We need an outdoor network switch with four 100G ports. Our customers run fibre to masts, street poles and outside walls, and today they must put an indoor switch in a cabinet there. We expect to sell about 4,000 a year. It hangs upright on a pole or wall bracket, which we'll draw afterwards to suit your back. The bracket screws are M5 and the earth screw is M4. Keep it within 370 mm high, 220 wide and 80 deep without the bracket, and under 2.5 kg, because one person carries it up a ladder. It must meet IP66, stand a 200 km/h wind and run from -40 to +70 °C with every port loaded. Nobody should have to climb up just to service it.

The ports take standard QSFP28 modules (18.35 x 8.5 mm, body 72 mm long, up to 3.5 W each) in cages to SFF-8663 with connectors to SFF-8662. A module should go in with under 60 N and come out with under 30 N. We also need an RJ45 port for management, another for the console, status lamps and a reset. Power is 36 to 57 V DC, 50 W at most, from a 5.5 x 2.1 barrel plug, a two-pole 5.08 mm plug or the management cable, each able to run it alone. Some sites earth the plus pole, others the minus. Up to eight cables arrive with their plugs already on. The installer works alone in gloves, so opening the unit mustn't leave loose parts to drop.

We build network gear. We place and reflow our own boards and do final assembly by hand at benches; tooled parts come from outside. A moulding tool may have one slide at most, and we can't dispense or cure seals.

# The design

**What heat, wind and the ladder ask**

1. **Heat is the hardest demand.** I budget 44 W at full load: 16 W in the switch chip, 14 W in four modules and the rest in power conversion and small parts. A fan would need service and an opening, so the outside surface must do the work. I assume 10 W/m²K for free convection and radiation together.

2. **Full load at +70 °C doesn't fit the mass limit.** Industrial modules stand 85 °C, which leaves 15 K. About 6 K of that goes between module and casing. The last 9 K needs 44 / (10 x 9) = 0.49 m². On a 370 x 220 back that means some 17 fins, 34 mm tall, weighing about 1.6 kg. The rest weighs about 1.4 kg, so the unit would pass 2.5 kg. Even those fins would probably fall short: at a 9 K rise free convection gives only about 3 W/m²K, and close fins radiate mostly at each other. I draw a smaller back with a lower limit at full load, and leave the choice to the buyer.

3. **Wind is mild.** At 200 km/h the pressure is about 1,850 Pa. On a front of 330 x 197 mm this gives 1,850 x 0.065 x 1.25 = 150 N. It acts near the lower of two rows of M5 screws, whose three take about 44 N each.

**Getting eight plugged cables through a sealed wall**

4. **One cable bay behind a door.** The alternative is a gland for each cable. Each must pass a plug, so each is an M25 about 37 mm across its corners. Eight in a row take 296 mm, where 220 is allowed, and two rows would take most of the 80 mm depth. Instead, two M25 glands with three holes each and one M32 with four give ten places. Their rubber inserts are slit: the plug passes the open gland and the lead then enters the insert sideways. Fitting a cable means taking off a nut, an insert and a blanking plug, and any of them could hit someone below the mast. So a cord is tied round each gland's fixed neck, outside the seals. It enters the nut by its mouth and ends moulded into the insert's outer face. The insert is wider than that mouth, so the nut can't leave the cord, yet turns freely. Short tails on the cord hold the plugs. At 110 to 120 mm, the cord lets the nut hang about 30 mm below the gland, which leaves room for gloved fingers. Between visits the slack, some 60 mm, is folded round the neck and tucked under the knot; the installer pulls it out before turning the nut.

5. **Ports face down, above the glands.** The cage mouths lie 131 mm up and the gland stems end at 49.8. That leaves 81 mm for a 72 mm module body, and about 73 at port 4, where the bay's wall steps in. The module's soft pull tab bends out of the bay.

6. **A hinged door with captive screws.** A loose cover would be one more thing to hold on a ladder. The door turns on two 2.5 mm pins at the left and folds back 190 degrees. A rubber ring in a groove of each screw's shank keeps the four screws in the door.

**A metal back and a plastic front**

7. **The back is one aluminium casting, A380.** A flat back at the full 370 x 220 has 0.081 m² and would rise 44 / (10 x 0.081) = 54 K. Twelve upright fins, 12.3 mm apart, bring the outer metal surface to about 0.15 m², for a rise of about 29 K.

8. **Shell, door and cap are flame-retardant polycarbonate, 2.5 mm thick.** An aluminium front would weigh more than twice as much at the same wall, and heat would reach it poorly across a sponge-sealed joint.

**Bringing heat to the back**

9. **Hot parts face the casting.** If they faced forward, the chip's heat would cross the board. Bare laminate of 1.6 mm under a 27 mm chip costs about 117 K at 16 W (0.3 W/mK), and the chip's connections leave little room for copper through it.

10. **An aluminium block bridges the chip's gap.** Its stem is 28 x 28 mm and it stands 20.9 mm tall. It costs 16 x 0.0209 / (200 x 0.000784) = 2 K, and the pad on it about 4 K. Five cast pedestals cool the converters and processor through pads.

11. **Modules get riding heat sinks.** A module sliding against a soft pad would scrape it off. A solid aluminium sink therefore sits in each cage's roof. The module lifts it 0.25 mm against a steel clip and a pad on the casting. The pad's squeeze goes from 10% to about 22%.

12. **One milling set-up cuts the board posts, pedestals and heat seats.** Their height differences set the squeeze of every pad, and as-cast faces would vary too much.

**Keeping jets of water out**

13. **A sponge ring seals casting to shell.** We can't dispense a seal, and solid rubber would push much harder on plastic that is screwed every 59 mm at the sides and only at the corners along the top. Closed-cell silicone sponge, 3.5 thick in a groove 2.4 deep, is squeezed 31%. It pushes back with at most 80 kPa x 3.2 mm = 0.26 N/mm.

14. **Case and door screws stand outside the seals.** Their holes then need no seals of their own, and the bracket and earth holes are blind. The cap sheds rain from the top joint. What gets past runs down side channels behind the screw bosses' ribs and out at the bottom.

15. **The door closes on a hard stop.** Screw shoulders land on brass inserts, so the installer's force doesn't set the squeeze. It is 1.15 of 3.1 mm, or 37%. The sponge is extra-soft EPDM against a crest only 0.8 wide, which keeps its push under 30 N (15 kPa x 4 x 450 mm).

16. **A membrane vent evens out pressure.** Otherwise each cold shower on a warm case would suck at the seals. Slots in the port plate let the vent serve the electronics too.

**Three supplies and either pole earthed**

17. **An isolated converter feeds everything.** It takes 18 to 75 V and gives up to 60 W at 12 V. The three feeds are to be fused and kept on their own island of the board, so either pole may be earthed. Power over the management cable is class 6, which offers 51 W at the device.

**How the pieces are made**

- Casting: pressure die-cast, milled, drilled, tapped and powder coated with contact faces masked. It needs tapered fins and cored bracket holes.
- Shell: injection moulded with one slide, for the gland wall. The middle gland's thread and the hinge holes are cut in jigs.
- Door, cap and port plate: injection moulded, with draft and even walls. The door's hinge holes are drilled in line.
- Gaskets: compression moulded sponge.
- Cages and clips, 16,000 each: progressive dies and forming, with room for every bend.
- Sinks and heat block: sawn from extruded profile, then milled.
- Board: eight layers, assembled in house.
- Bought: screws, pins, inserts, glands with their cords, vent, O-rings, connectors, chips and converters.

**Order of assembly**

1. Solder the board, fit the cages, clip on the sinks and push on the port plate.
2. Bed the heat block in thermal paste on the casting and screw it down. Stick on the pads and lay in the case gasket.
3. Screw the board to its ten posts.
4. Set the inserts in the shell and fit glands, vent and their nuts.
5. Close the shell and drive twelve screws from behind, then fit the cap.
6. Fit gasket, screws and keeper rings to the door, then hang it on its pins.
7. Test for leaks and run traffic on all ports.

**Check against the brief**

- Size: met, 330 x 197 x 68.5 mm where 370 x 220 x 80 is allowed. A gland cord whose slack isn't tucked up hangs about 30 mm lower, which makes 360 mm.
- Mass: about 1.7 kg by estimate; to be weighed.
- +70 °C at full load: missed. With rises of 29 and 6 K, and 5 K in hand, I expect full load up to about 45 °C with 85 °C modules, and about 30 °C with ordinary 70 °C ones, if the fins do reach 10 W/m²K, and without sun, whose share has to be worked out. Above that, load must drop: the switch's software, not shown here, is to read each module's own temperature and shut ports down, one at a time, before a module passes its limit. With one module left the casing still rises 33.5 / (10 x 0.15) = 22 K, so the last port stops at about 52 °C, or 37 °C with ordinary modules, unless the chip's power falls too. Question to the buyer: may the unit weigh about 3.0 kg (1.6 + 1.4), or more, for a larger back, or will these lower limits do? The back of point 2 reaches +70 °C only at 10 W/m²K, so its fins must first be worked out anew. Its 34 mm fins would still have to be fitted into the 80 mm depth. The full-load limits are to be tested, as is the start at -40 °C.
- IP66: to be tested. The weak spot is the middle of the door's top edge, where door and deck bow apart and I expect 25 to 29% squeeze. The case seal's top run, with about 180 mm between screws, comes next.
- Wind: the bracket screws hold it easily, at up to about 44 N each where an M5 thread bears some kilonewtons. Suction on the door, up to 70 N, adds to that bowing, so the seal is to be tested under it.
- Module fit: the cages leave 0.15 mm a side. Port 4 has only about 1 mm to spare below a 72 mm body, so getting a module in there is to be tested. The 60 N and 30 N limits are to be tested, with the cage's thin stop tab.
- Power: the converter covers 36 to 57 V and the budget is 44 W. Each feed is to be tested alone, and with either pole earthed.
- Eight cables: there are ten places. Passing the last plug beside the cord and the leads already in a gland is to be tested. Thin fibre leads need inserts with holes of their size, chosen with the order, as each insert is moulded onto its cord.
- M5 bracket and M4 earth threads: met.
- RJ45 ports and reset: met, with two jacks and a button. The lamps have their windows, but must still be placed on the board.
- No loose parts on opening: met. The door keeps its screws, and each gland's cord keeps its nut, insert and blanking plugs. How hard a tug the cords stand is to be tested, as is the whole job in gloves.
- Service: met for routine work, as there is no fan or filter. Reset and lamps lie behind the door, so restart and status must also be offered over the network, which isn't shown yet. Replacing the whole switch takes tools.
- One slide a tool, no dispensed seals: met.

The model that follows doesn't have the larger back. The tools for casting, shell, door, cap, port plate and case gasket wait for the buyer's answer on heat.

design.py (build123d, millimetres) builds the pieces and their assembly, and ends with product, the parts list, where each made piece names the folder of its shop programs. Its other words: bodies: what moves as one, the first standing still; joins: how the copies of a body hold; joints: a tree, each at 0 in the pose drawn; after: joints that move first; holds_by: the pair that keeps a setting, or hand, or load; flexible: thin and springy; stops: copies that meet at the end of a range; followers: pushed along until they touch; order: each copy with the way it comes from, and how far; show: about six seconds of the product at work; stands: false if it is held, hung or bolted down; mounted: what a wall, door or bench holds; limbs: a latch, tab or flap that bends as part of its piece; yearly: how many are made in a year; spec: the ratings, loads, sizes and flows of such a product; tools: tool points with their payload. Part 1 of 2:

FILE: design.py
"""Outdoor four-port 100G switch: a moulded shell, cap and cable door on a finned, die-cast chassis.

The large pieces are drawn lying on their backs: x across, y up the product, z toward its front."""
from functools import cache
from math import atan, atan2, cos, degrees, dist, hypot, radians, sin, tan

from build123d import *


# Outer form
HEIGHT, WIDTH, FRONT, WALL, DRAFT, DEEP_DRAFT = 330, 196.5, 36, 2.5, 0.7, 0.55
WIDEST_AT, SIDE_BOW, CROWN_AT, FRONT_BOW = 255, 2050, 205, 3600  # heights and radii of the two bows
CHAMFER, CHAMFER_SLOPE, SIDE_LEAN, SIDE_R = 24.5, 0.7, 0.11, 6
FRONT_RADII = [(-30, 42), (155, 19), (340, 6)]  # height, radius of the front corners
SKIRT, SKIRT_R = [(1, 36), (7, -6)], 10  # the door's lower edge, from the side
CASE_FOOT, DOOR_SEAM, CAP_SEAM, SEAM_GAP = 32, 140, 304, 0.4
PART_Z, PART_LEAN, PART_RISE, BACK_FLAT = -12, 0.03, 0.17, 59  # where shell and chassis meet
BULGE, BULGE_TOP, BULGE_FADE = 10, 11, 0.16  # the parting steps back round the middle gland

# Seals and cable bay; drops are measured back from the outer skin
SLIDE_X, GLAND_WALL, NUT_Y, SEAL_WALL, SEAL_X, SEAL_TOP = 72, 39.8, 43.1, 1.8, 78.2, 280
SEAL_PATH = [(72.2, GLAND_WALL + SEAL_WALL / 2), (72.5, 55), (76.8, 58.5), (SEAL_X, 128), (SEAL_X, SEAL_TOP)]  # steps out, so that a module goes straight into port 4
GROOVE, GROOVE_DEPTH, LAND, CASE_GASKET = 3.6, 2.4, 1.3, (3.2, 3.5)
TIE, DRAIN = 1.4, 5  # ribs from the screw bosses to the sealing wall, and the gap that rain runs through behind them
OPENING = [(58, 43.5), (75, 58.5), (75.5, 118), (68.5, 129)]
RIM, DECK, FRAME_INSET, FLANK = 2.2, 5.5, 3.5, 3.2
BEAD = 0.8  # the rim's crest is narrow, so that the gasket's push hardly bows door and deck apart
GROOVE_PLAY, RIB, RIB_FOOT, LIP_DROP, RIB_DROP, DOOR_GASKET, DOOR_SQUEEZE = 1.1, 1.2, 14, 5, 9.5, (4, 3.1), 1.15
RIB_PITCH, TAB_X, DEEP_WALL, FLANK_X = (42, 22), 18, 53, 79
SIDE_GLAND, MIDDLE_GLAND, VENT, COLLAR = (52.5, 5.5), (0, 1.2), (-27, 15.5), (39, 4)  # x, z; diameter, height
SIDE_THREAD, MIDDLE_THREAD, VENT_THREAD, GLAND_PITCH = 25, 32, 8, 1.5  # metric gland threads
GLAND_CORD, RING_GROOVE = 2, (2.6, 1.5)  # O-rings under their flanges
NUT_ROOM, FLANGE_ROOM = 17.2, 24.1  # radii that the corners of a lock nut and of the middle gland need
SIDE_FLATS, KEY = 32, (1.5, 2.5)  # ribs along two flats keep a side gland from turning
TETHER = (1.2, 10)  # cord that keeps a gland's nut and seal: thickness, its knot below the seat
SIDE_GLANDS = [(s * SIDE_GLAND[0], SIDE_GLAND[1]) for s in (-1, 1)]
GLAND_HOLES = [*[(at, SIDE_THREAD + 0.4) for at in SIDE_GLANDS], (MIDDLE_GLAND, MIDDLE_THREAD - GLAND_PITCH - 0.3), (VENT, VENT_THREAD + 0.3)]

# Door screws and hinges
DOOR_SCREWS = [(s * x, y) for x, y in ((85, 131.5), (77, 35)) for s in (-1, 1)]
INSERT_Z, INSERT_BOSS, SCREW_SEAT, SCREW_LIFT, TUBE, POCKET, RING_CORD = 6, 9, 16.5, 6, 10, 12.4, 1.5  # z of insert and seat, the screw's lift; the rest are diameters or widths
SHOULDER, RING_BORE, RING_Z = 5, 4, INSERT_Z + 0.8 + RING_CORD / 2  # the keeper ring sits on a shoulder that lands on the insert
HINGE_AT, HINGE_Z, KNUCKLE_R, DOOR_SWING, DOOR_OPEN = (52, 119), 2, 3, 190, 115
LUG, LUG_PLAY, KNUCKLE, PIN, KNURL = 4, 0.3, 4, (2.5, 12), (0.05, 3)
HINGE_NOTCH, FORK = (20, 8.5, LUG + 2 * LUG_PLAY), LUG + 2 * (LUG_PLAY + KNUCKLE)

# Cap
CAP_BAND, CAP_LEDGE, CAP_EDGE, CAP_SHOULDER, CAP_GAP = 8.5, 3, 3, 13, 0.2
CAP_SCREW, CAP_POCKET, CAP_FLOOR = (85.5, 10), 14, 7

# Chassis
CAST_WALL, CAST_RIM, CAST_FLOOR, CAST_DRAFT, BACK_FOOT, BACK_TOP = 3, 4.5, 5.5, 1.5, -16.3, -24
RECESS_X, RECESS_TOP = 74.5, 296
FIN_PITCH, FIN, FIN_TIP, FIN_FEET = 12.3, 2, -31, [56, 59, 65, 73, 88]
MOUNT_X, MOUNT_ROWS, MOUNT_Z, MOUNT_BOSS = 5.5 * FIN_PITCH, (151, 267), -32.5, 9.4
NOTCH, NOTCHES = (15, 3), [(119.5, 180.5, 236), (), MOUNT_ROWS, MOUNT_ROWS, MOUNT_ROWS]  # room for the bracket that is bolted to the bosses
LOW_FIN = [(103, -13), (115, -26), (132, -26), (132.5, -20), (168, -20), (168.5, -25), (176, -28), (192, -28), (192.5, FIN_TIP),
           (225.5, FIN_TIP), (226, -28), (242, -28), (249, -23), (249.5, -20), (280, -20), (288, -14)]
EARTH, GUSSET_PITCH = (3.5 * FIN_PITCH, 58, -25.5), 10.4
SCREW_ROWS, SCREW_EDGE, FOOT_SCREW, SCREW_FLANGE = [52 + 59 * i for i in range(5)], 8.5, (30, 35.2), 2.2
SCREW_HOLE, COUNTERBORE = 4.4, 7.8
PILOT, FOOT_BOSS, CRADLE = 2.9, 3, (7.6, 11, 2)  # the pilot at its mouth; bore, outside and height of a cradle

# Board, ports and heat path; the parts face the chassis
BOARD_Z, BOARD_T, BOARD_X, BOARD_Y, BOARD_R = 20, 1.6, 75.6, (133.8, 277), 4
PLATE_Y, PLATE_T, PLATE_FOOT, PLATE_X = 132, 1.5, -10, 75.8
PLATE = [(72.5, -PLATE_FOOT), (73.5, 4.5), (PLATE_X, 4.5), (PLATE_X, -23.5), (71, -26.3), (66, -27.6)]
PORT_PITCH, HEADER_PITCH = 25, 5.08
PORTS = [-10 + PORT_PITCH * i for i in range(4)]
DC_X, HEADER_X, RESET_X, RJ45_X, RJ45_Y = -69.7, -56, -46, -33, PLATE_Y - 0.5
DC_JACK, HEADER, RJ45, RESET = (9, 14.4, 11), (10.2, 9.2, 7.2), (16.4, 27, 24.6), (7.3, 6.6, 7.3)
DC_PINS, SHIELD_PINS, LEG_HOLE = [(0, 13.5), (0, 7.5)], [(-7, 7), (7, 7)], 1.6
LAMP_Z, LAMPS = 22.5, [(x, 2.8) for x in (-63.2, -48.5, -43.7)] + [(x + s * 7.3, 4.7) for x in PORTS for s in (-1, 1)]
TONGUE, TONGUE_ROOT, RESET_Z, PLUNGER, RESET_GAP, RESET_TRAVEL = (3.2, 13, 1.1), 6.5, 16, (3.5, 1.2, 2.5), 0.35, 0.25
RESET_Y = PLATE_Y + PLATE_T + RESET_GAP
WEAVE, WEAVE_AT = 2, (-18.5, 5.3)
WEAVE_SLOTS = [(0, 0, 2, 2), (2, 0, 3, 1), (4, 0, 4, 0), (6, 0, 2, 4), (6, 2, 4, 4), (7, 3, 6, 4), (8, 4, 8, 4), (7, 1, 9, 3)]
CHIP_AT, CHIP, BLOCK, BLOCK_FOOT, BLOCK_SCREW = (2 * FIN_PITCH, 225), (27, 3), 28, (46, 4), 1.5 * FIN_PITCH
BLOCK_SEAT = [(CHIP_AT[0] + a * 24, CHIP_AT[1] + b * 15) for a, b in ((-1, -1), (1, -1), (1, 1), (-1, 1))]
BLOCK_Z, CHIP_PAD, CHIP_SQUEEZE, SINK_Z, SINK_PAD, SINK_SQUEEZE = -5, 1.5, 0.25, -8, 2, 0.1
CONVERTER_AT, CONVERTER, REGULATORS, REGULATOR = (-60, 226), (25.4, 50.8, 10.2), [(-7, 256), (-34, 260)], (15, 9, 5)
CONVERTER_PINS, CONVERTER_HOLE = [(2.54 * i, 2.54 * j) for j, row in ((-9, (-3, -1, 3)), (9, (-4, 0, 4))) for i in row], 1.5  # 2 x 1 inch standard
CPU_AT, CPU, PEDESTAL = (-32, 232), (13, 13, 1.5), (13, 6)
PEDESTALS = [(x, y, BOARD_Z - part[2] - CHIP_PAD * (1 - CHIP_SQUEEZE)) for part, places in  # cast ribs that cool these parts through pads
             ((CONVERTER, [(CONVERTER_AT[0], CONVERTER_AT[1] + s * 12) for s in (-1, 1)]), (REGULATOR, REGULATORS), (CPU, [CPU_AT])) for x, y in places]
PORT_POSTS, PORT_POST = [(x + PORT_PITCH / 2, 140.5) for x in PORTS[::2]], (5, 11)  # milled to this diameter and length between the cages
POSTS = [*PORT_POSTS, (-46.5, 148.5), (-41, 203), (-68, 256), (68, 256),
         *[(CHIP_AT[0] + a * 19, CHIP_AT[1] + b * 21) for a in (-1, 1) for b in (-1, 1)]]  # four hold the chip on its pad

# QSFP cage (SFF-8663), measured from its mouth and from the board
CAGE_Y, CAGE_T, CAGE_W, CAGE_H, CAGE_FLOOR, CAGE_STOP = 131, 0.25, 18.65, 8.8, 0.75, 48
CAGE_ROOF, CAGE_LENGTH, FLAP_TIP, CONNECTOR_AT = CAGE_FLOOR + CAGE_H, CAGE_STOP + 10.4, CAGE_STOP - 29.9, CAGE_STOP - 2.9
FLAP, FLAP_TURN, CAGE_PINS, CAGE_PIN, FLOOR_FLAPS = (11.5, 3.5), 3.7, (5.5, 22, 46, 56), (0.8, 2.2), ((0, 4), (7, 20.5), (23.5, 44.5))
FINGER, FINGER_LIP, FINGER_X, SLIT, STOP_TAB = (7, 2), (1.5, 15), (-6, -2.5, 2.5, 6), 0.4, (10, 1.4)  # spring fingers earth the module; their lips turn away from it
ROOF_FINGERS, FLOOR_FINGERS = (1.5, 4.5), (9, 2.5)  # root and angle
CONNECTOR, CARD_SLOT, CARD_Z = (18.2, 12.8, 5.35), (16.6, 6.5, 1.2), 3.5  # SFF-8662
NOSE_Z, SOLE = CARD_Z - 1.9, CAGE_FLOOR - 0.15  # the sole lies under the port's floor, so that a module's tip can't catch on it
NOSE_ROOM = (15.4, CAGE_STOP + 4 - CONNECTOR_AT, NOSE_Z - SOLE)  # takes the module's lower shell
PEGS, PEG_HOLE = [(s * 8.4, 7) for s in (-1, 1)], 1.55  # locate the connector (SFF-8662)
SINK, SINK_BOSS, SINK_BASE, SINK_PLAY, LEAD_IN = (17, 33), (13, 0.8), 3, 0.1, 30  # a module lifts the boss by 0.25
SINK_AT = CAGE_STOP - 1 - SINK[1] / 2
SINK_SEAT = (PORTS[0] - SINK[0] / 2, PORTS[-1] + SINK[0] / 2, *[CAGE_Y + SINK_AT + s * (SINK[1] / 2 + 0.5) for s in (-1, 1)])
CLIP_X, CLIP_W, CLIP_T, CLIP_R, CLIP_BOW, CLIP_LEG, CLIP_FLARE = CAGE_W / 2 + CAGE_T + 0.05, 7, 0.3, 1.8, 6, 7.2, 1.4
BARB, BARB_Z, CLIP_SLOT = (5, 0.65), 8, CLIP_W + 0.5
CLIP_WINDOW, CLIP_CATCH = (BARB[0] + 0.6, 1.2), BARB_Z - 3 * CAGE_T - CAGE_ROOF - SINK_BASE
SINK_TOP = BOARD_Z - SINK_Z - SINK_PAD * (1 - SINK_SQUEEZE)
BLOCK_TOP = round(BOARD_Z - CHIP[1] - CHIP_PAD * (1 - CHIP_SQUEEZE), 1)

UP = (Align.CENTER, Align.CENTER, Align.MIN)
DOWN = (Align.CENTER, Align.CENTER, Align.MAX)
CUT, KEEP = Mode.SUBTRACT, Mode.INTERSECT


def half_width(y):
    return WIDTH / 2 - (y - WIDEST_AT) ** 2 / (2 * SIDE_BOW)


def front(y):
    return FRONT - (y - CROWN_AT) ** 2 / (2 * FRONT_BOW)


def parting(x, y):
    return PART_Z + PART_LEAN * y + PART_RISE * max(abs(x) - BACK_FLAT, 0)


def side(y, z):
    return half_width(y) - SIDE_LEAN * (z - parting(half_width(y), y))


def floor(y):
    """The chassis's outer face between the fins."""
    return parting(0, y) - CAST_FLOOR


def both(points):
    """A right half and its mirror image, as one outline."""
    return [*points, *[(-x, y) for x, y in reversed(points)]]


def rectangle(x0, x1, y0, y1):
    return [(x0, y0), (x1, y0), (x1, y1), (x0, y1)]


CASE_SCREWS = [(s * x, y) for x, y in [*[(half_width(y) - SCREW_EDGE, y) for y in SCREW_ROWS], FOOT_SCREW] for s in (-1, 1)]
HINGE_ENDS = [Vector(-side(y, HINGE_Z) - 1, y, HINGE_Z) for y in HINGE_AT]
HINGE_AXIS = (HINGE_ENDS[1] - HINGE_ENDS[0]).normalized()
HINGES = [Plane(at, x_dir=HINGE_AXIS.cross(Vector(0, 0, -1)), z_dir=HINGE_AXIS) for at in HINGE_ENDS]  # x outward, y to the front
TAPPED = {  # mouth, way in, thread, its length
    "mounts": ([(x, y, MOUNT_Z) for x in (-MOUNT_X, 0, MOUNT_X) for y in MOUNT_ROWS], (0, 0, 1), 5, 10),
    "earth": ([EARTH], (0, 0, 1), 4, 7),
    "posts": ([(x, y, BOARD_Z) for x, y in POSTS], (0, 0, -1), 3, 7.5),
    "block": ([(CHIP_AT[0] + s * BLOCK_SCREW, CHIP_AT[1], BLOCK_Z) for s in (-1, 1)], (0, 0, -1), 3, 7),
    "cap": ([(s * CAP_SCREW[0], CAP_SEAM, CAP_SCREW[1]) for s in (-1, 1)], (0, -1, 0), 3, 7),
}
PITCH = {3: 0.5, 4: 0.7, 5: 0.8}


def prism(outline, z0, z1, draft=0, grow=0, r=0):
    """An outline at z0, grown and rounded, that narrows by draft toward z1."""
    with BuildPart() as piece:
        for z, more in ((z0, grow), (z1, grow - abs(z1 - z0) * tan(radians(draft)))):
            with BuildSketch(Plane.XY.offset(z)) as section:
                Polygon(*outline, align=None)
                if r:
                    fillet(section.vertices(), r)
                if more:
                    offset(amount=more, kind=Kind.INTERSECTION)
        loft(ruled=True)
    return piece.part


def peg(x, y, z0, z1, d, draft=DRAFT):
    """A round boss or core pin, d across at its tip z1."""
    length, base = abs(z1 - z0), Plane((x, y, z0), z_dir=(0, 0, z1 - z0))
    return Solid.make_cone(d / 2 + length * tan(radians(draft)), d / 2, length, base) if draft else Solid.make_cylinder(d / 2, length, base)


def across(profile, x0, x1):
    """A profile in y and z, from x0 to x1."""
    with BuildPart() as piece:
        with BuildSketch(Plane.YZ.offset(x0)):
            Polygon(*profile, align=None)
        extrude(amount=x1 - x0, dir=(1, 0, 0))
    return piece.part


def along(section, y0, y1, lean=0):
    """A section in x and z, from y0 to y1, that comes forward by lean."""
    with BuildPart() as piece:
        with BuildSketch(Plane.XZ.offset(-y0)):
            Polygon(*section, align=None)
        extrude(amount=(y1 - y0) * hypot(1, lean), dir=(0, 1, lean))
    return piece.part


def above(y):
    """All above a seam at height y, which rises by the draft toward the front."""
    rise = 90 * tan(radians(DRAFT))
    return across([(y - rise, -90), (y + rise, 90), (400, 90), (400, -90)], -160, 160)


def face_section(y, drop, inset, layer=0):
    """Flat front, chamfer and leaning side at height y."""
    kink, top = half_width(y) - CHAMFER - layer * tan(atan(CHAMFER_SLOPE) / 2), front(y) - drop - layer
    run = (side(y, top) - inset - kink) / (1 - SIDE_LEAN * CHAMFER_SLOPE)
    return [(kink + run, top - CHAMFER_SLOPE * run), (kink, top)]


@cache
def body(drop=0, inset=0, layer=0):
    """The bowed form of shell and door, with its front set back by drop and its sides by inset, less an even layer off front and chamfers."""
    with BuildPart() as piece:
        for y, r in FRONT_RADII:
            with BuildSketch(Plane.XZ.offset(-y)) as section:
                Polygon(*both([(side(y, -60) - inset, -60), *face_section(y, drop, inset, layer)]), align=None)
                _, shoulders, corners = section.vertices().group_by(Axis.Y)
                fillet(shoulders, SIDE_R - min(inset, 3))
                fillet(section.vertices().group_by(Axis.Y)[-1], r)
        loft()
    return piece.part


def bulge(shift):
    z = parting(0, 0) + shift - BULGE - (BULGE_FADE - PART_LEAN) * CASE_FOOT
    return along(both([(BULGE_TOP, z), (BULGE_TOP + 26, z + 20)]), 0, 125, BULGE_FADE)


@cache
def behind(shift=0):
    """All behind the joint between shell and chassis."""
    section = both([(160, -110), *[(x, parting(x, -40) + shift) for x in (160, BACK_FLAT)]])
    return along(section, -40, 380, PART_LEAN) - bulge(shift)


def band(outline, inner, outer, z0=-40, z1=40, draft=0):
    """A wall that follows an outline, and thickens by draft toward z1."""
    return prism(outline, z0, z1, -draft, outer, 5) - prism(outline, z0, z1, draft, inner, 5)


def pocket(x, y, grow=0):
    """Room for a screw tube of the door, open to the side."""
    s, r = x / abs(x), POCKET / 2
    return prism(rectangle(x - s * r, x + s * 30, y - r, y + r), INSERT_Z - grow, 40, -1.5, grow, r - 0.2)


def shell_form(depth):
    """The upper shell and the cable bay's frame, depth under their skin."""
    return (body(depth, depth) & above(DOOR_SEAM + depth)) + (body(DECK + depth, FRAME_INSET + depth) - above(DOOR_SEAM + depth + 1))


def case_pilot(x, y):
    """The cored hole for a chassis screw."""
    end = FOOT_BOSS - 2 if y < GLAND_WALL else 11 if y < DOOR_SEAM else 19.5
    return peg(x, y, -20, end, PILOT - 2 * (end - parting(x, y)) * tan(radians(DEEP_DRAFT)), DEEP_DRAFT)

@cache
def shell_moulding():
    inside, deck, half = shell_form(WALL / 2), body(DECK + WALL / 2, FRAME_INSET + WALL / 2), SEAL_WALL / 2
    wall = band(both(SEAL_PATH), -half, half, -25, 40, DEEP_DRAFT)
    with BuildPart() as shell:
        add(shell_form(0) - shell_form(WALL))
        add(wall & inside)
        for x, y in CASE_SCREWS[:-2]:  # bosses, tied to the sealing wall
            u, v = x / abs(x) * (SEAL_X - 0.3 if y > 100 else SEAL_PATH[1][0] + 0.3), min(y, SEAL_TOP - 2.5)
            tie = prism([(x, y - TIE / 2), (u, v - TIE / 2), (u, v + TIE / 2), (x, y + TIE / 2)], parting(x, y) + DRAIN, 40, -0.5)
            add((peg(x, y, 40, parting(x, y) - 1, 7, 0.5) + tie) & inside)
        for x, y in DOOR_SCREWS[:2]:
            add(pocket(x, y, 2) & deck)
        for x, y in DOOR_SCREWS[2:]:  # a floor and a cross wall join the lower bosses to the gland wall
            corner = prism(rectangle(x * 0.85, x * 1.2, CASE_FOOT - 1, y + POCKET / 2 + 2), INSERT_Z - WALL, 40, -DRAFT)
            add((corner - prism(both(SEAL_PATH), -25, 45, r=5)) & deck)
        add([pocket(x, y) for x, y in DOOR_SCREWS], mode=CUT)
        add(prism(rectangle(-110, 110, CASE_FOOT, CAP_SEAM), -40, 40), mode=KEEP)
        add(prism(rectangle(-SLIDE_X, SLIDE_X, 20, GLAND_WALL), -40, 40), mode=CUT)
        # Cable bay: opening, sealing rim, and a flared slot for the port plate
        add(band(both(OPENING), RIM - BEAD, RIM, 10) & body(WALL, WALL, DOOR_GASKET[1] - DOOR_SQUEEZE) - body(DECK + WALL / 2))
        add(prism(both(OPENING), 10, 40, r=5) - body(DECK + WALL + 0.5), mode=CUT)
        flare = [(PLATE_Y + PLATE_T / 2 + u, z) for u, z in both([(PLATE_T / 2 + 2, 20), (PLATE_T / 2 + 0.15, 29)])]
        add(across(flare, -PLATE_X - 0.4, PLATE_X + 0.4) & body(DECK + WALL - 1), mode=CUT)
        # Bosses for the inserts and the two lowest chassis screws
        for x, y in DOOR_SCREWS:
            add(peg(x, y, INSERT_Z, INSERT_Z - 9.5, INSERT_BOSS))
            add(peg(x, y, INSERT_Z + 1, INSERT_Z - 7.5, 5, 0), mode=CUT)
        for x, y in CASE_SCREWS[-2:]:
            add([peg(x, y, -20, FOOT_BOSS, 7, 0), prism(rectangle(x - 3.5, x + 3.5, y, GLAND_WALL + 1), -20, FOOT_BOSS)])
        for (x, z), r in zip([*SIDE_GLANDS, MIDDLE_GLAND, VENT], (NUT_ROOM, NUT_ROOM, 18.5, 7.5)):  # seats for the lock nuts and the middle thread
            add(prism(rectangle(x - r, x + r, GLAND_WALL + 0.2, NUT_Y + 0.09), 30, z - r, DEEP_DRAFT) & deck)
        with BuildSketch(Plane.XZ.offset(-GLAND_WALL - 0.5)):
            with Locations(SIDE_GLANDS):
                RegularPolygon(SIDE_FLATS / 2 + 0.2 + KEY[0], 6, major_radius=False)
                RegularPolygon(SIDE_FLATS / 2 + 0.2, 6, major_radius=False, mode=CUT)
            Polygon(*rectangle(-60, 60, SIDE_GLAND[1] + 1, 30), align=None, mode=KEEP)
        extrude(amount=KEY[1] + 0.5, dir=(0, -1, 0))
        # Gland holes; the middle one has a collar and is tapped
        with Locations(Plane.XZ.offset(-GLAND_WALL - 1)):
            with Locations(MIDDLE_GLAND):
                Cylinder(COLLAR[0] / 2, COLLAR[1] + 1, align=UP)
            for at, d in GLAND_HOLES:
                with Locations(at):
                    Cylinder(d / 2, 12, mode=CUT)
        # Hinge lugs, round which the door folds right back
        with BuildSketch(*HINGES):
            Circle(KNUCKLE_R)
            Polygon((0, 0), (-1.5, -12), (-5, -12), (-6, KNUCKLE_R), (0, KNUCKLE_R), align=None)
        extrude(amount=LUG / 2, both=True)
        add(behind(), mode=CUT)
        add([case_pilot(x, y) for x, y in CASE_SCREWS], mode=CUT)
    return shell.part

def make_shell():
    with BuildPart() as shell:
        add(shell_moulding())
        with Locations(Plane.XZ.offset(-GLAND_WALL)), Locations(MIDDLE_GLAND):
            Cylinder(MIDDLE_THREAD / 2, 12, mode=CUT)
        with Locations(*HINGES):
            Cylinder(PIN[0] / 2 + 0.1, LUG + 2, mode=CUT)
    return shell.part


def door_outline():
    """The door as seen from each side: its skirt, and its rear edge on the hinges and on the chassis."""
    (y0, z0), (y1, z1) = SKIRT
    lean = (y1 - y0) / (z0 - z1)
    with BuildPart() as sides:
        for s in (-1, 1):
            low, high = (HINGE_Z + 1 if s < 0 else parting(half_width(y), y) + SEAM_GAP + 0.2 for y in (y1, 150))
            with BuildSketch(Plane.YZ) as outline:
                Polygon((y0 + lean * (z0 - low), low), (150, high), (170, high), (170, 70), (y0 + lean * (z0 - 70), 70), align=None)
                fillet(outline.vertices().sort_by(Axis.X)[1], SKIRT_R)
            extrude(amount=130, dir=(s, 0, 0))
    return sides.part


@cache
def door_moulding():
    inside, lip = body(WALL / 2, WALL / 2), body(LIP_DROP)
    middle, inner_wall = (OPENING[0][1] + OPENING[-1][1]) / 2, band(both(OPENING), -GROOVE_PLAY - RIB, -GROOVE_PLAY, RIB_FOOT, 40, DRAFT)
    with BuildPart() as ribs:
        for i in (-1, 0, 1):
            add(prism(rectangle(-80, 80, middle + i * RIB_PITCH[1] - RIB / 2, middle + i * RIB_PITCH[1] + RIB / 2), RIB_FOOT, 40, -DRAFT))
            add(prism(rectangle(i * RIB_PITCH[0] - RIB / 2, i * RIB_PITCH[0] + RIB / 2, 40, 135), RIB_FOOT, 40, -DRAFT))
        add(prism(both(OPENING), 10, 40, grow=-GROOVE_PLAY - RIB + 0.1, r=5), mode=KEEP)
        add(inner_wall & prism(rectangle(-DEEP_WALL, DEEP_WALL, 30, 140), 10, 40, -DRAFT))  # as deep as the ribs, so that the gasket can't bow the door
        add(lip & across([*[(y, front(y) - RIB_DROP) for y in (30, 140)], (140, 0), (30, 0)], -90, 90), mode=CUT)
    with BuildPart() as door:
        add(body() - body(WALL, WALL))
        add(inside - body(WALL + 1.1, FLANK) - prism(rectangle(-FLANK_X, FLANK_X, -40, 350), -70, 40))  # thicker flanks carry the hinges
        # Gasket groove, ribs and top flange; the four tabs only guide, and have no slits beside them
        add((inner_wall & inside) - lip)
        add((band(both(OPENING), RIM + GROOVE_PLAY, RIM + GROOVE_PLAY + RIB, RIB_FOOT, 40, DRAFT) & inside) - lip)
        add(ribs.part & inside)
        for y in (OPENING[0][1] + GROOVE_PLAY, OPENING[-1][1] - GROOVE_PLAY - RIB):
            add([prism(rectangle(x - 4, x + 4, y, y + RIB), front(y) - RIB_DROP - 1.5, front(y) - RIB_DROP + 1, -DRAFT) for x in (-TAB_X, TAB_X)])
        add((above(DOOR_SEAM - SEAM_GAP - RIB) & inside) - body(LIP_DROP, WALL - 0.5) & prism(rectangle(-78, 78, 100, 150), 10, 40))
        # Screw tubes: a counterbore for the head, and a bore for the keeper ring
        for x, y in DOOR_SCREWS:
            add(peg(x, y, 40, INSERT_Z, TUBE, 1.5) & inside)
            add([peg(x, y, 40, SCREW_SEAT, 7.6), peg(x, y, 0, RING_Z + RING_CORD / 2 + SCREW_LIFT, RING_BORE + 2 * RING_CORD + 0.3), peg(x, y, 0, 20, SHOULDER + 0.6, 0)], mode=CUT)
        add(above(DOOR_SEAM - SEAM_GAP), mode=CUT)
        add(door_outline(), mode=KEEP)
        # Forked knuckles
        with BuildSketch(*HINGES):
            Circle(KNUCKLE_R)
            Polygon((KNUCKLE_R - 0.15, 0.9), (0, 0), (-KNUCKLE_R, 0), (-3.5, 5.5), (-2.2, 5.5), align=None)
        extrude(amount=FORK / 2, both=True)
        with Locations(*HINGES):
            Box(*HINGE_NOTCH, mode=CUT)
    return door.part


def make_door():
    with BuildPart() as door:
        add(door_moulding())
        with Locations(*HINGES):
            Cylinder(PIN[0] / 2, PIN[1] + 2, mode=CUT)
    return door.part


def make_door_gasket():
    with BuildPart() as gasket:
        add(band(both(OPENING), (RIM - DOOR_GASKET[0]) / 2, (RIM + DOOR_GASKET[0]) / 2, RIB_FOOT, 40))
        add(body(WALL, WALL), mode=KEEP)
        add(body(WALL, WALL, DOOR_GASKET[1]), mode=CUT)
    return gasket.part


def make_case_gasket():
    with BuildPart() as gasket:
        add(band(both(SEAL_PATH), -CASE_GASKET[0] / 2, CASE_GASKET[0] / 2))
        add(behind(CASE_GASKET[1] - GROOVE_DEPTH), mode=KEEP)
        add(behind(-GROOVE_DEPTH), mode=CUT)
    return gasket.part


def cap_form(depth):
    """The cap, upright on its seam, depth under its skin."""
    w, top = half_width(CAP_SEAM), HEIGHT - CAP_SEAM - depth
    shoulder, corner = face_section(CAP_SEAM, 0, 0)
    rim, slant = (w + 0.3, parting(w, CAP_SEAM) - CAST_RIM), (w - BACK_FLAT) / (parting(w, CAP_SEAM) - CAST_RIM - BACK_TOP)
    lower = both([(BACK_FLAT, BACK_TOP), rim, shoulder, corner])
    upper = both([(BACK_FLAT + CAP_LEDGE * slant, BACK_TOP + CAP_LEDGE), rim, shoulder, (corner[0] - 3, corner[1] - CAP_LEDGE)])
    with BuildPart() as form:
        for z, outline in ((-depth * 10, lower), (CAP_BAND - depth / 2, lower), (CAP_BAND + CAP_LEDGE - depth / 2, upper), (top, upper)):
            with BuildSketch(Plane.XY.offset(z)) as section:
                Polygon(*[(x, -y) for x, y in outline], align=None)
                offset(amount=-depth - 0.01 - z * tan(radians(1.5)), kind=Kind.INTERSECTION)
                fillet(section.vertices(), SIDE_R + 1 - depth)
        loft(ruled=True)
        fillet(form.edges().group_by(Axis.Z)[-1], CAP_EDGE - depth)
        with BuildSketch(Plane.XZ) as shoulders:
            Polygon(*both([(w + 3.5 - depth, -30), (w - 2.5 - depth, top + 0.05)]), align=None)
            fillet(shoulders.vertices().group_by(Axis.Y)[-1], CAP_SHOULDER - depth)
        extrude(amount=50, both=True, mode=KEEP)
    return form.part


def cap_pocket(s, grow=0):
    x, y, r = CAP_SCREW[0], -CAP_SCREW[1], CAP_POCKET / 2
    return prism(rectangle(s * (x + 2 - r), s * (x + 35), y - r, y + r), CAP_FLOOR - grow, 40, -1.5, grow, r - 0.2)


def make_cap():
    with BuildPart() as cap:
        add(cap_form(0))
        add(cap_form(WALL) - [cap_pocket(s, 0.65 * WALL) for s in (-1, 1)], mode=CUT)
        add([cap_pocket(s) for s in (-1, 1)], mode=CUT)
        add(prism(rectangle(-110, 110, -50, 50), -5, CAP_GAP), mode=CUT)
        for s in (-1, 1):
            add(peg(s * CAP_SCREW[0], -CAP_SCREW[1], CAP_FLOOR - 1, 0, 7))
            add(peg(s * CAP_SCREW[0], -CAP_SCREW[1], 0, CAP_FLOOR, 3.4), mode=CUT)
    return cap.part


@cache
def tub(depth):
    """The chassis without its fins, depth under its skin: rim, slanted shoulders, and a recess for the fins."""
    with BuildPart() as form:
        for y, _ in FRONT_RADII:
            w, back = half_width(y), BACK_FOOT + (BACK_TOP - BACK_FOOT) * (y - CASE_FOOT) / (CAP_SEAM - CASE_FOOT)
            rim = parting(w, y) - CAST_RIM + depth * 0.6
            with BuildSketch(Plane.XZ.offset(-y)):
                Polygon(*both([(BACK_FLAT, back + depth), (w - depth * 0.8, rim), (w - depth * 0.8 + 1, rim + 20)]), align=None)
        loft()
        slope = RECESS_TOP + BACK_TOP - floor(RECESS_TOP) + 2
        recess = across([(20, floor(20) + depth), (slope + depth / 2, floor(slope) + depth), (slope + depth * 1.5 + 35, floor(slope) - 40), (20, -50)], -90, 90)
        add(recess & prism(rectangle(-RECESS_X - depth, RECESS_X + depth, 0, 400), -12, -60, -3) + prism(rectangle(-RECESS_X - depth, RECESS_X + depth, 0, 400), -12, 8, 3), mode=CUT)
        add(bulge(depth - CAST_FLOOR) & prism(rectangle(-40, 40, 0, 125), -50, -5))
    return form.part


def fin(x, profile):
    half, root = FIN / 2, FIN / 2 + 27 * tan(radians(CAST_DRAFT))
    with BuildPart() as piece:
        add(along([(x - half, FIN_TIP), (x + half, FIN_TIP), (x + root, FIN_TIP + 27), (x - root, FIN_TIP + 27)], 30, CAP_SEAM))
        add(across([(profile[0][0] - 1, -4), *profile, (profile[-1][0] + 1, -4)], x - 5, x + 5), mode=KEEP)
    return piece.part


def screw_seat(x, y):
    """The two lowest screws lie so near the groove that their seats stay behind its floor."""
    return parting(x, y) - (GROOVE_DEPTH + 1.2 if y < GLAND_WALL else SCREW_FLANGE + 0.6 if y > DOOR_SEAM else SCREW_FLANGE)


def gland_room():
    """Lets the lock nuts and the middle gland end at any angle."""
    start = Plane((MIDDLE_GLAND[0], CASE_FOOT - 1, MIDDLE_GLAND[1]), z_dir=(0, 1, 0))
    return [Solid.make_cylinder(FLANGE_ROOM, GLAND_WALL - COLLAR[1] - CASE_FOOT + 1.5, start),
            *[prism(rectangle(x - 10.5, x + 10.5, CASE_FOOT - 1, NUT_Y + 3), z - NUT_ROOM, 0, -CAST_DRAFT) for x, z in SIDE_GLANDS]]


def chassis_casting(stock=0):
    """With stock on the faces that set the squeeze of the thermal pads."""
    with BuildPart() as room:
        add(tub(CAST_WALL) & above(SEAL_PATH[0][1]))
        add(band(both(SEAL_PATH), -GROOVE / 2 - LAND + 0.1, GROOVE / 2 + LAND - 0.1, 5, -26, 1), mode=CUT)
        add([peg(x, y, -20, 5, 12, 2) for x, y in CASE_SCREWS[:-2]], mode=CUT)
        add([prism(rectangle(x / abs(x) * SEAL_X, x, y - 4.5, y + 4.5), 5, -20, -2) for x, y in CASE_SCREWS[4:8]], mode=CUT)
    with BuildPart() as chassis:
        add(tub(0))
        for i, (foot, notches) in enumerate(zip(FIN_FEET, NOTCHES)):
            cuts = [(y + a * NOTCH[0] / 2, FIN_TIP + b * NOTCH[1]) for y in notches for a, b in ((-1, 0), (-0.95, 1), (0.95, 1), (1, 0))]
            profile = [(foot - 18, -14), (foot, FIN_TIP), *cuts, (RECESS_TOP - 10, FIN_TIP), (RECESS_TOP, BACK_TOP + 1)]
            add([fin(s * (i + 0.5) * FIN_PITCH, profile) for s in (-1, 1)])
        add([fin(s * MOUNT_X, LOW_FIN) for s in (-1, 1)])
        # Bracket bosses with their ribs, and the earth boss
        for y in MOUNT_ROWS:
            add(prism(rectangle(-FIN_PITCH / 2, FIN_PITCH / 2, y - 5, y + 5), MOUNT_Z, -4, -1))
            for s in (-1, 1):
                add([peg(s * MOUNT_X, y, -4, MOUNT_Z, MOUNT_BOSS, 1), prism(rectangle(s * MOUNT_X - 4, s * MOUNT_X + 4, y - 5, y + 5), MOUNT_Z, -4, -1)])
                gusset = along([(s * (MOUNT_X - FIN_PITCH), -4), (s * (MOUNT_X - FIN_PITCH), MOUNT_Z), (s * (MOUNT_X + 7), MOUNT_Z), (s * (MOUNT_X + 17), -4)], y - 10, y + 10)
                add([gusset & prism(rectangle(-90, 90, at - FIN / 2, at + FIN / 2), MOUNT_Z, -4, -1) for at in (y - GUSSET_PITCH / 2, y + GUSSET_PITCH / 2)])
        add(peg(*EARTH[:2], -12, EARTH[2], 9, CAST_DRAFT))
        add([peg(x, y, -8, z - 12, 6, CAST_DRAFT) for x, y, z in TAPPED["block"][0]])
        add(behind(), mode=KEEP)
        add(room.part, mode=CUT)
        add(gland_room(), mode=CUT)
        add(band(both(SEAL_PATH), -GROOVE / 2, GROOVE / 2) - behind(-GROOVE_DEPTH), mode=CUT)
        for x, y in CASE_SCREWS:  # the two at the foot are open to the edge, where a web would be too thin to cast
            for d, z in ((COUNTERBORE, screw_seat(x, y)), (SCREW_HOLE, parting(x, y) + 0.8)):
                add(peg(x, y, -35, z, d, 2) if y > GLAND_WALL else prism(rectangle(x - d / 2, x + d / 2, 20, y + d / 2), z, -35, -2, r=d / 2 - 0.1), mode=CUT)
        for s in (-1, 1):  # guides for the port plate
            add(prism(rectangle(s * (PLATE_X - 2.5), s * PLATE_X, PLATE_Y - 4, PLATE_Y - 0.5), 1, -11, -CAST_DRAFT))
        # Inside: two cradles that locate the shell, board posts, heat seats, the port plate's slot and lugs for the cap
        for x, y in CASE_SCREWS[4:6]:
            z = parting(x, y) - 1.5
            ring = peg(x, y, z, z + 1.5 + CRADLE[2], CRADLE[1], 3) - peg(x, y, z + 5, z - 0.1, CRADLE[0], 6)
            add(ring & prism(rectangle(0, x * 1.02, y - 10, y + 10), z - 1, z + 5, 3))
        add([peg(x, y, floor(y) + 1.5, BOARD_Z + stock, 6, 1.2) for x, y in POSTS])
        add([prism(rectangle(x - PEDESTAL[0] / 2, x + PEDESTAL[0] / 2, y - PEDESTAL[1] / 2, y + PEDESTAL[1] / 2), z + stock, floor(y) + 1.5, -1.2, r=1) for x, y, z in PEDESTALS])
        add(prism(rectangle(*SINK_SEAT), SINK_Z + stock, SINK_Z - 3, -10))
        add(prism(BLOCK_SEAT, BLOCK_Z + stock, BLOCK_Z - 4, -10))
        add(across([(PLATE_Y - 6, -11.5), (PLATE_Y - 1.6, -5.6), (PLATE_Y - 0.3, -5.6), (PLATE_Y - 0.15, -10.5), (PLATE_Y + PLATE_T + 0.15, -10.5),
                    (PLATE_Y + PLATE_T + 0.3, -7), (PLATE_Y + PLATE_T + 1.8, -7), (PLATE_Y + PLATE_T + 2.2, -11.5)], -SEAL_X + GROOVE / 2 + 0.5, SEAL_X - GROOVE / 2 - 0.5))
        for x, y, z in TAPPED["cap"][0]:
            add(prism(rectangle(x - 3, x + 3, y - 5.5, y + 1), z + 4.5, -12, -1) & (tub(1.5) + prism(rectangle(-99, 99, 290, 310), 0, 20)))
        add(prism(rectangle(-110, 110, CASE_FOOT, CAP_SEAM), -50, 40), mode=KEEP)
        for x, y, z in TAPPED["mounts"][0]:  # cored from both ends
            add([peg(x, y, z, z + 10, 3.2, 1.5), peg(x, y, 0, z + 15, 4.5, 2.5)], mode=CUT)
    return chassis.part


def make_chassis():
    with BuildPart() as chassis:
        add(chassis_casting())
        for x, y in PORT_POSTS:
            add(peg(x, y, BOARD_Z - PORT_POST[1], BOARD_Z + 1, 9, 0) - peg(x, y, 0, BOARD_Z + 2, PORT_POST[0], 0), mode=CUT)
        for mouths, way, d, length in TAPPED.values():
            with Locations(*[Plane(at, z_dir=way) for at in mouths]):
                Cylinder(d / 2, length, align=UP, mode=CUT)
                Cylinder((d - PITCH[d]) / 2, length + 2 * PITCH[d], align=UP, mode=CUT)
    return chassis.part

def tongue_hollow():
    """Thins the reset tongue from inside, so that it bends."""
    return prism(rectangle(RESET_X - TONGUE[0] / 2 - 0.5, RESET_X + TONGUE[0] / 2 + 0.5, PLUNGER[0] / 2 + 0.5 - RESET_Z, -TONGUE_ROOT), TONGUE[2], PLATE_T + 1)


def make_port_plate():
    """Seen from inside the case: x across, y toward the back."""
    slots = [[(WEAVE_AT[0] + WEAVE * (8 * i + u), WEAVE * v - WEAVE_AT[1]) for u, v in (s[:2], s[2:])] for i in range(6) for s in WEAVE_SLOTS[:8 if i < 5 else 5]]
    slots += [[(WEAVE_AT[0] + WEAVE * u, WEAVE * v - WEAVE_AT[1]) for u, v in ends] for ends in (((0, 2), (1, 3)), ((0, 4), (0, 4)))]
    with BuildPart() as plate:
        with BuildSketch():
            Polygon(*both(PLATE), align=None)
            openings = [(DC_X, DC_JACK), (HEADER_X, HEADER), (RJ45_X, RJ45)] + [(x, (CAGE_W + 2 * CAGE_T, 0, CAGE_ROOF + CAGE_T)) for x in PORTS]
            for x, (w, _, h) in openings:
                with Locations((x, h / 2 - BOARD_Z)):
                    Rectangle(w + 0.3, h + 0.3, mode=CUT)
            for x, w in LAMPS:
                with Locations((x, -LAMP_Z)):
                    RectangleRounded(w, 1.4, 0.4, mode=CUT)
            with Locations((RESET_X, -TONGUE_ROOT)):
                Rectangle(TONGUE[0] + 2, TONGUE[1] + 1, align=(Align.CENTER, Align.MAX), mode=CUT)
                Rectangle(*TONGUE[:2], align=(Align.CENTER, Align.MAX))
            for a, b in slots:
                with Locations(((a[0] + b[0]) / 2, (a[1] + b[1]) / 2)):
                    Rectangle(dist(a, b) + 1, 1, rotation=degrees(atan2(b[1] - a[1], b[0] - a[0])) or 45, mode=CUT)
        extrude(amount=PLATE_T, dir=(0, 0, 1))
        with Locations((RESET_X, -RESET_Z - 1.5, 0)):
            Box(TONGUE[0], 4, 0.4, align=DOWN)
        add(tongue_hollow(), mode=CUT)
    return plate.part

def make_board():
    """Parts side up, so that x is reversed; y as in the product."""
    with BuildPart() as board:
        with BuildSketch() as outline:
            Polygon(*rectangle(-BOARD_X, BOARD_X, *BOARD_Y), align=None)
            fillet(outline.vertices().group_by(Axis.Y)[-1], BOARD_R)
            with Locations([(-x, y) for x, y in POSTS]):
                Circle(3.2 / 2, mode=CUT)
            with Locations([(s * (CAGE_W + CAGE_T) / 2 - x, CAGE_Y + y) for x in PORTS for s in (-1, 1) for y in CAGE_PINS]):
                Circle(0.5, mode=CUT)
            with Locations([(-x - u, y + v) for x, y, pins in ((DC_X, PLATE_Y, DC_PINS), (RJ45_X, RJ45_Y, SHIELD_PINS)) for u, v in pins]):
                Circle(LEG_HOLE / 2, mode=CUT)
            with Locations([(u - x, CAGE_Y + CONNECTOR_AT + v) for x in PORTS for u, v in PEGS]):
                Circle(PEG_HOLE / 2, mode=CUT)
            with Locations([(-CONVERTER_AT[0] - u, CONVERTER_AT[1] + v) for u, v in CONVERTER_PINS]):
                Circle(CONVERTER_HOLE / 2, mode=CUT)
        extrude(amount=BOARD_T)
    return board.part


def tab(root, way, normal, width, length, turn, t=CAGE_T):
    """A lanced tab that leaves root along way, turned toward normal."""
    plane = Plane(root, x_dir=way, z_dir=normal)
    return plane * Rot(0, -turn, 0) * Pos(0, -width / 2, -t / 2) * Solid.make_box(length, width, t)


def bent(points, radius, t, width):
    """A strip whose middle follows points in x and z."""
    with BuildPart() as strip:
        with BuildSketch(Plane.XZ):
            with BuildLine() as middle:
                FilletPolyline(*points, radius=radius + t / 2)
            trace(middle.line, t)
        extrude(amount=width / 2, both=True)
    return strip.part


def sink_window():
    """Half of the window in the cage's roof; its shoulders keep the sink off the stop tab."""
    wide, narrow, half = SINK_BOSS[0] / 2 + 0.2, STOP_TAB[0] / 2 + SLIT, SINK[1] / 2 + SINK_PLAY
    return [(wide, SINK_AT - half), (wide, SINK_AT + half), (narrow, SINK_AT + half), (narrow, CAGE_STOP + 2 * CAGE_T)]


def make_cage():
    """QSFP cage, 18.65 x 8.8: mouth at y = 0, board at z = 0."""
    t, x, low = CAGE_T, CAGE_W / 2, CAGE_FLOOR + CAGE_T
    with BuildPart() as cage:
        with BuildSketch(Plane.XZ), Locations((0, CAGE_FLOOR + CAGE_H / 2)):
            RectangleRounded(CAGE_W + 2 * t, CAGE_H + 2 * t, 2 * t)
            RectangleRounded(CAGE_W, CAGE_H, t, mode=CUT)
        extrude(amount=-CAGE_LENGTH + 0.5)
        # The floor is six flaps that meet in the middle; pins stand between them
        add(prism(rectangle(-0.1, 0.1, 0, CAGE_LENGTH), 0, low), mode=CUT)
        for (_, y0), (y1, _) in zip(FLOOR_FLAPS, [*FLOOR_FLAPS[1:], (CAGE_LENGTH, 0)]):
            add(prism(rectangle(-10, 10, y0, y1), 0, low), mode=CUT)
        for s in (-1, 1):
            for y in CAGE_PINS:
                w, h = CAGE_PIN
                add(across(both([(w / 2, -h), (w / 2, 0), (1, 0), (1, low)]), s * x, s * (x + t)).moved(Pos(0, y, 0)))
            wall = s * (x + t / 2)
            add(across(rectangle(FLAP_TIP - FLAP[0], FLAP_TIP + SLIT, *[CAGE_FLOOR + CAGE_H / 2 + k * (FLAP[1] / 2 + SLIT) for k in (-1, 1)]), wall - 1, wall + 1), mode=CUT)
            add(tab((wall, FLAP_TIP - FLAP[0] - 0.05, CAGE_FLOOR + CAGE_H / 2), (0, 1, 0), (-s, 0, 0), FLAP[1], FLAP[0] + 0.1, FLAP_TURN))
            add(across(rectangle(SINK_AT - BARB[0] / 2 - SLIT, SINK_AT + BARB[0] / 2 + SLIT, BARB_Z - BARB[1] - 0.7, BARB_Z), wall - 1, wall + 1), mode=CUT)
            add(Pos(0, SINK_AT, BARB_Z) * bent([(wall, t), (wall, -1.5 * t), (s * (x + t + BARB[1]), -1.5 * t)], t, t, BARB[0]))
        # Spring fingers in roof and floor
        for (y, turn), z, inward in ((ROOF_FINGERS, CAGE_ROOF + t / 2, -1), (FLOOR_FINGERS, CAGE_FLOOR - t / 2, 1)):
            add([prism(rectangle(u - FINGER[1] / 2 - SLIT, u + FINGER[1] / 2 + SLIT, y, y + FINGER[0] + FINGER_LIP[0] + SLIT), z - 1, z + 1) for u in FINGER_X], mode=CUT)
            crown = Vector(FINGER[0], 0).rotate(Axis.Z, inward * turn)
            finger = bent([(-0.5, 0), (0, 0), crown, crown + Vector(FINGER_LIP[0], 0).rotate(Axis.Z, -inward * FINGER_LIP[1])], t, t, FINGER[1])
            add([Pos(u, y, z) * Rot(0, 0, 90) * finger for u in FINGER_X])
        # The window that holds the sink, the module's stop, and the rear wall
        add(prism(both(sink_window()), CAGE_ROOF - 1, CAGE_ROOF + 1), mode=CUT)
        for y, s, half, z in ((CAGE_STOP, 1, STOP_TAB[0] / 2, CAGE_ROOF - STOP_TAB[1]), (CAGE_LENGTH + t, -1, x - t, 0.2)):
            add(across([(y, z), (y + s * t, z), (y + s * t, CAGE_ROOF - t / 2), (y + s * 1.5 * t, CAGE_ROOF), (y + s * 3 * t, CAGE_ROOF),
                        (y + s * 3 * t, CAGE_ROOF + t), (y + s * t, CAGE_ROOF + t), (y, CAGE_ROOF)], -half, half))
    return cage.part


def make_cage_sink():
    """A solid riser on the cage's roof at z = 0; its boss bears on the module, its top on the pad."""
    height = SINK_TOP - CAGE_ROOF - CAGE_T
    with BuildPart() as sink:
        with BuildSketch(Plane.XZ):
            Rectangle(SINK[0], height, align=(Align.CENTER, Align.MIN))
            Rectangle(SINK_BOSS[0], SINK_BOSS[1], align=(Align.CENTER, Align.MAX))
        extrude(amount=SINK[1] / 2, both=True)
        ramp = SINK_BOSS[1] - 0.05
        add(across([(-SINK[1] / 2, ramp - SINK_BOSS[1]), (-SINK[1] / 2, -SINK_BOSS[1]), (ramp / tan(radians(LEAD_IN)) - SINK[1] / 2, -SINK_BOSS[1])], -10, 10), mode=CUT)
        with Locations((0, 0, SINK_BASE)):
            Box(SINK[0], CLIP_SLOT, height, align=UP, mode=CUT)
    return sink.part


def make_sink_clip():
    """A strap over the sink, z = 0 where it presses; its flared legs ride over the cage's barbs, which then stand in its windows."""
    x, rise = CLIP_X + CLIP_T / 2, (CLIP_X + CLIP_T / 2) * tan(radians(CLIP_BOW))
    leg = [(x, rise + CLIP_T / 2), (x, -CLIP_LEG), (x + CLIP_FLARE * sin(radians(LEAD_IN)), -CLIP_LEG - CLIP_FLARE * cos(radians(LEAD_IN)))]
    with BuildPart() as clip:
        add(bent([*[(-u, z) for u, z in reversed(leg)], (0, CLIP_T / 2), *leg], CLIP_R, CLIP_T, CLIP_W))
        with Locations((0, 0, CLIP_CATCH)):
            Box(30, *CLIP_WINDOW, align=UP, mode=CUT)
    return clip.part


def make_heat_block():
    """Bridges from the switch chip to the chassis. Its milled foot is bedded in thermal paste, which is not drawn"""
    with BuildPart() as block:
        with BuildSketch(Plane.XZ):
            Polygon(*both([(BLOCK_FOOT[0] / 2, 0), (BLOCK_FOOT[0] / 2, BLOCK_FOOT[1]), (BLOCK / 2, BLOCK_FOOT[1]), (BLOCK / 2, BLOCK_TOP - BLOCK_Z)]), align=None)
        extrude(amount=BLOCK / 2, both=True)
        with GridLocations(2 * BLOCK_SCREW, 0, 2, 1):
            Hole(3.4 / 2)
    return block.part


def slab(w, length, h, align=UP):
    with BuildPart() as piece:
        Box(w, length, h, align=align)
    return piece.part


def make_chip_pad():
    return slab(CHIP[0] - 1, CHIP[0] - 1, CHIP_PAD)


def make_sink_pad():
    return slab(3 * PORT_PITCH + SINK[0], SINK[1], SINK_PAD)


def make_pedestal_pad():
    return slab(*PEDESTAL, CHIP_PAD)


# Bought parts
def make_screw(d, length, head, height, socket=0, point=0):
    with BuildPart() as screw:
        Cylinder(head / 2, height, align=UP)
        fillet(screw.edges().sort_by(Axis.Z)[-1], 0.8 if socket else height / 2)
        with BuildSketch(Plane.XY.offset(height)):
            if socket:
                RegularPolygon(socket / 2, 6, major_radius=False)
            else:
                Rectangle(d, d / 4)
                Rectangle(d / 4, d)
        extrude(amount=-height * 0.55, mode=CUT)
        Cylinder(d / 2, length, align=DOWN)
        chamfer(screw.edges().sort_by(Axis.Z)[0], point or d / 10)
    return screw.part


def make_door_screw():
    with BuildPart() as screw:
        add(make_screw(4, 16, 7, 4, socket=3))
        Cylinder(SHOULDER / 2, SCREW_SEAT - INSERT_Z, align=DOWN)
        with BuildSketch(Plane.XY.offset(RING_Z - SCREW_SEAT)):
            Circle(3)
            Circle(RING_BORE / 2 + 0.03, mode=CUT)
        extrude(amount=RING_CORD / 2, both=True, mode=CUT)
    return screw.part


def make_sleeve(bore, d, length, align=UP):
    with BuildPart() as sleeve:
        Cylinder(d / 2, length, align=align)
        Hole(bore / 2)
    return sleeve.part


def make_ring(bore, cord):
    with BuildPart() as ring:
        Torus((bore + cord) / 2, cord / 2)
    return ring.part


def ring_groove(bore):
    return make_sleeve(bore, bore + 2 * RING_GROOVE[0], RING_GROOVE[1], DOWN)


def make_pin():
    with BuildPart() as pin:
        Cylinder(PIN[0] / 2, PIN[1], align=UP)
        chamfer(pin.edges().filter_by(GeomType.CIRCLE), 0.2)
        with BuildSketch(Plane.XY.offset(0.2)), PolarLocations(PIN[0] / 2 - KNURL[0], 12):  # only the knurl bites
            Rectangle(0.14, 0.14, rotation=45)
        extrude(amount=KNURL[1])
    return pin.part


def make_nut(thread, flats, height):
    with BuildPart() as nut:
        with BuildSketch():
            RegularPolygon(flats / 2, 6, major_radius=False)
            Circle(flats * 0.555, mode=KEEP)
        extrude(amount=height)
        Hole(thread / 2)
    return nut.part


def make_gland(thread, flats, length, stem, holes):
    """Seat at z = 0. 

    The seal comes out and is slit to each hole, so that a cable goes in sideways after its plug has passed the bore.
    A cord from the neck through the nut's mouth to the seal keeps both; its slack is drawn as part of the band round the neck, the blanking plugs and their tails not at all."""
    with BuildPart() as gland:
        Cylinder(thread / 2, stem, align=UP)
        Cylinder(thread / 2, length - 5, align=DOWN)
        with BuildSketch():
            RegularPolygon(flats / 2, 6, major_radius=False)
        extrude(amount=-5)
        add(ring_groove(thread), mode=CUT)
        with BuildSketch(Plane.XY.offset(6 - length)):
            RegularPolygon(flats / 2 + 0.3, 6, major_radius=False, rotation=15)
            Circle(flats * 0.555, mode=KEEP)
            with PolarLocations(flats / 2 + 0.3, 6, 45), GridLocations(0, 1.4, 1, 6):
                Rectangle(0.6, 0.6, mode=CUT)
        extrude(amount=length - 19)
        with Locations((0, 0, -length)):
            Cylinder(flats / 2 - 0.3, 7, align=UP)
            fillet(gland.edges().sort_by(Axis.Z)[0], 4)
            Cylinder(thread * 0.38, 3, align=UP, mode=CUT)
            with PolarLocations(thread * 0.21, holes, 90):
                Cylinder(3.2, 12, align=UP, mode=CUT)
                Box(thread * 0.165, 0.2, 12, align=(Align.MIN, Align.CENTER, Align.MIN), mode=CUT)
        with Locations((0, 0, stem)):
            Cylinder(thread * 0.38, stem + length - 13, align=DOWN, mode=CUT)
        cord, knot = TETHER
        out, low = flats * 0.555 + 1.5, -length - cord / 2
        add(Pos(0, 0, -knot - 2 * cord) * make_sleeve(thread - 1, thread + 2 * cord, 4 * cord))
        # It leaves between two holes, clear of the leads
        add(Rot(0, 0, 90 - 180 / holes) * bent([(thread / 2 - 0.5, -knot), (out, -knot), (out, low), (0, low), (0, 7 - length)], 3, cord, cord))
    return gland.part


def make_vent():
    with BuildPart() as vent:
        with BuildSketch():
            RegularPolygon(15 / 2, 6, major_radius=False)
            Circle(8.3, mode=KEEP)
        extrude(amount=-4)
        add(ring_groove(VENT_THREAD), mode=CUT)
        Cylinder(VENT_THREAD / 2, 8.5, align=UP)
        Cylinder(2, 8.5, align=UP, mode=CUT)
    return vent.part


MOUTH = (Align.CENTER, Align.MIN, Align.MIN)  # sockets stand on the board, with their mouths at y = 0


def make_qsfp_connector():
    """38 contacts, SFF-8662. A module's card enters the slot, and its lower shell passes under the nose; the sole holds the front row's tails."""
    with BuildPart() as connector:
        Box(*CONNECTOR, align=MOUTH)
        with Locations((0, 0, CARD_Z - CARD_SLOT[2] / 2)):
            Box(*CARD_SLOT, align=MOUTH, mode=CUT)
        with Locations((0, 0, SOLE)):
            Box(*NOSE_ROOM, align=MOUTH, mode=CUT)
        with Locations(PEGS):
            Cylinder(PEG_HOLE / 2 - 0.1, 1, align=DOWN)
    return connector.part


def make_rj45():
    """Two RJ45 jacks, 11.9 x 6.8, back to back."""
    with BuildPart() as jack:
        Box(*RJ45, align=MOUTH)
        for s in (-1, 1):
            for w, h, y0, y1 in ((11.9, 6.8, 0, 8.6), (6.3, 8.4, 0, 11), (4.06, 9.8, 0, 11), (6.3, 9.8, 2.4, 11)):
                add(across(rectangle(y0, y1, RJ45[2] / 2 + s * 2, RJ45[2] / 2 + s * (2 + h)), -w / 2, w / 2), mode=CUT)
            with Locations((s * 5.3, 0, 1)):  # lamp windows
                Box(2.8, 0.3, 1.8, align=MOUTH, mode=CUT)
    return jack.part
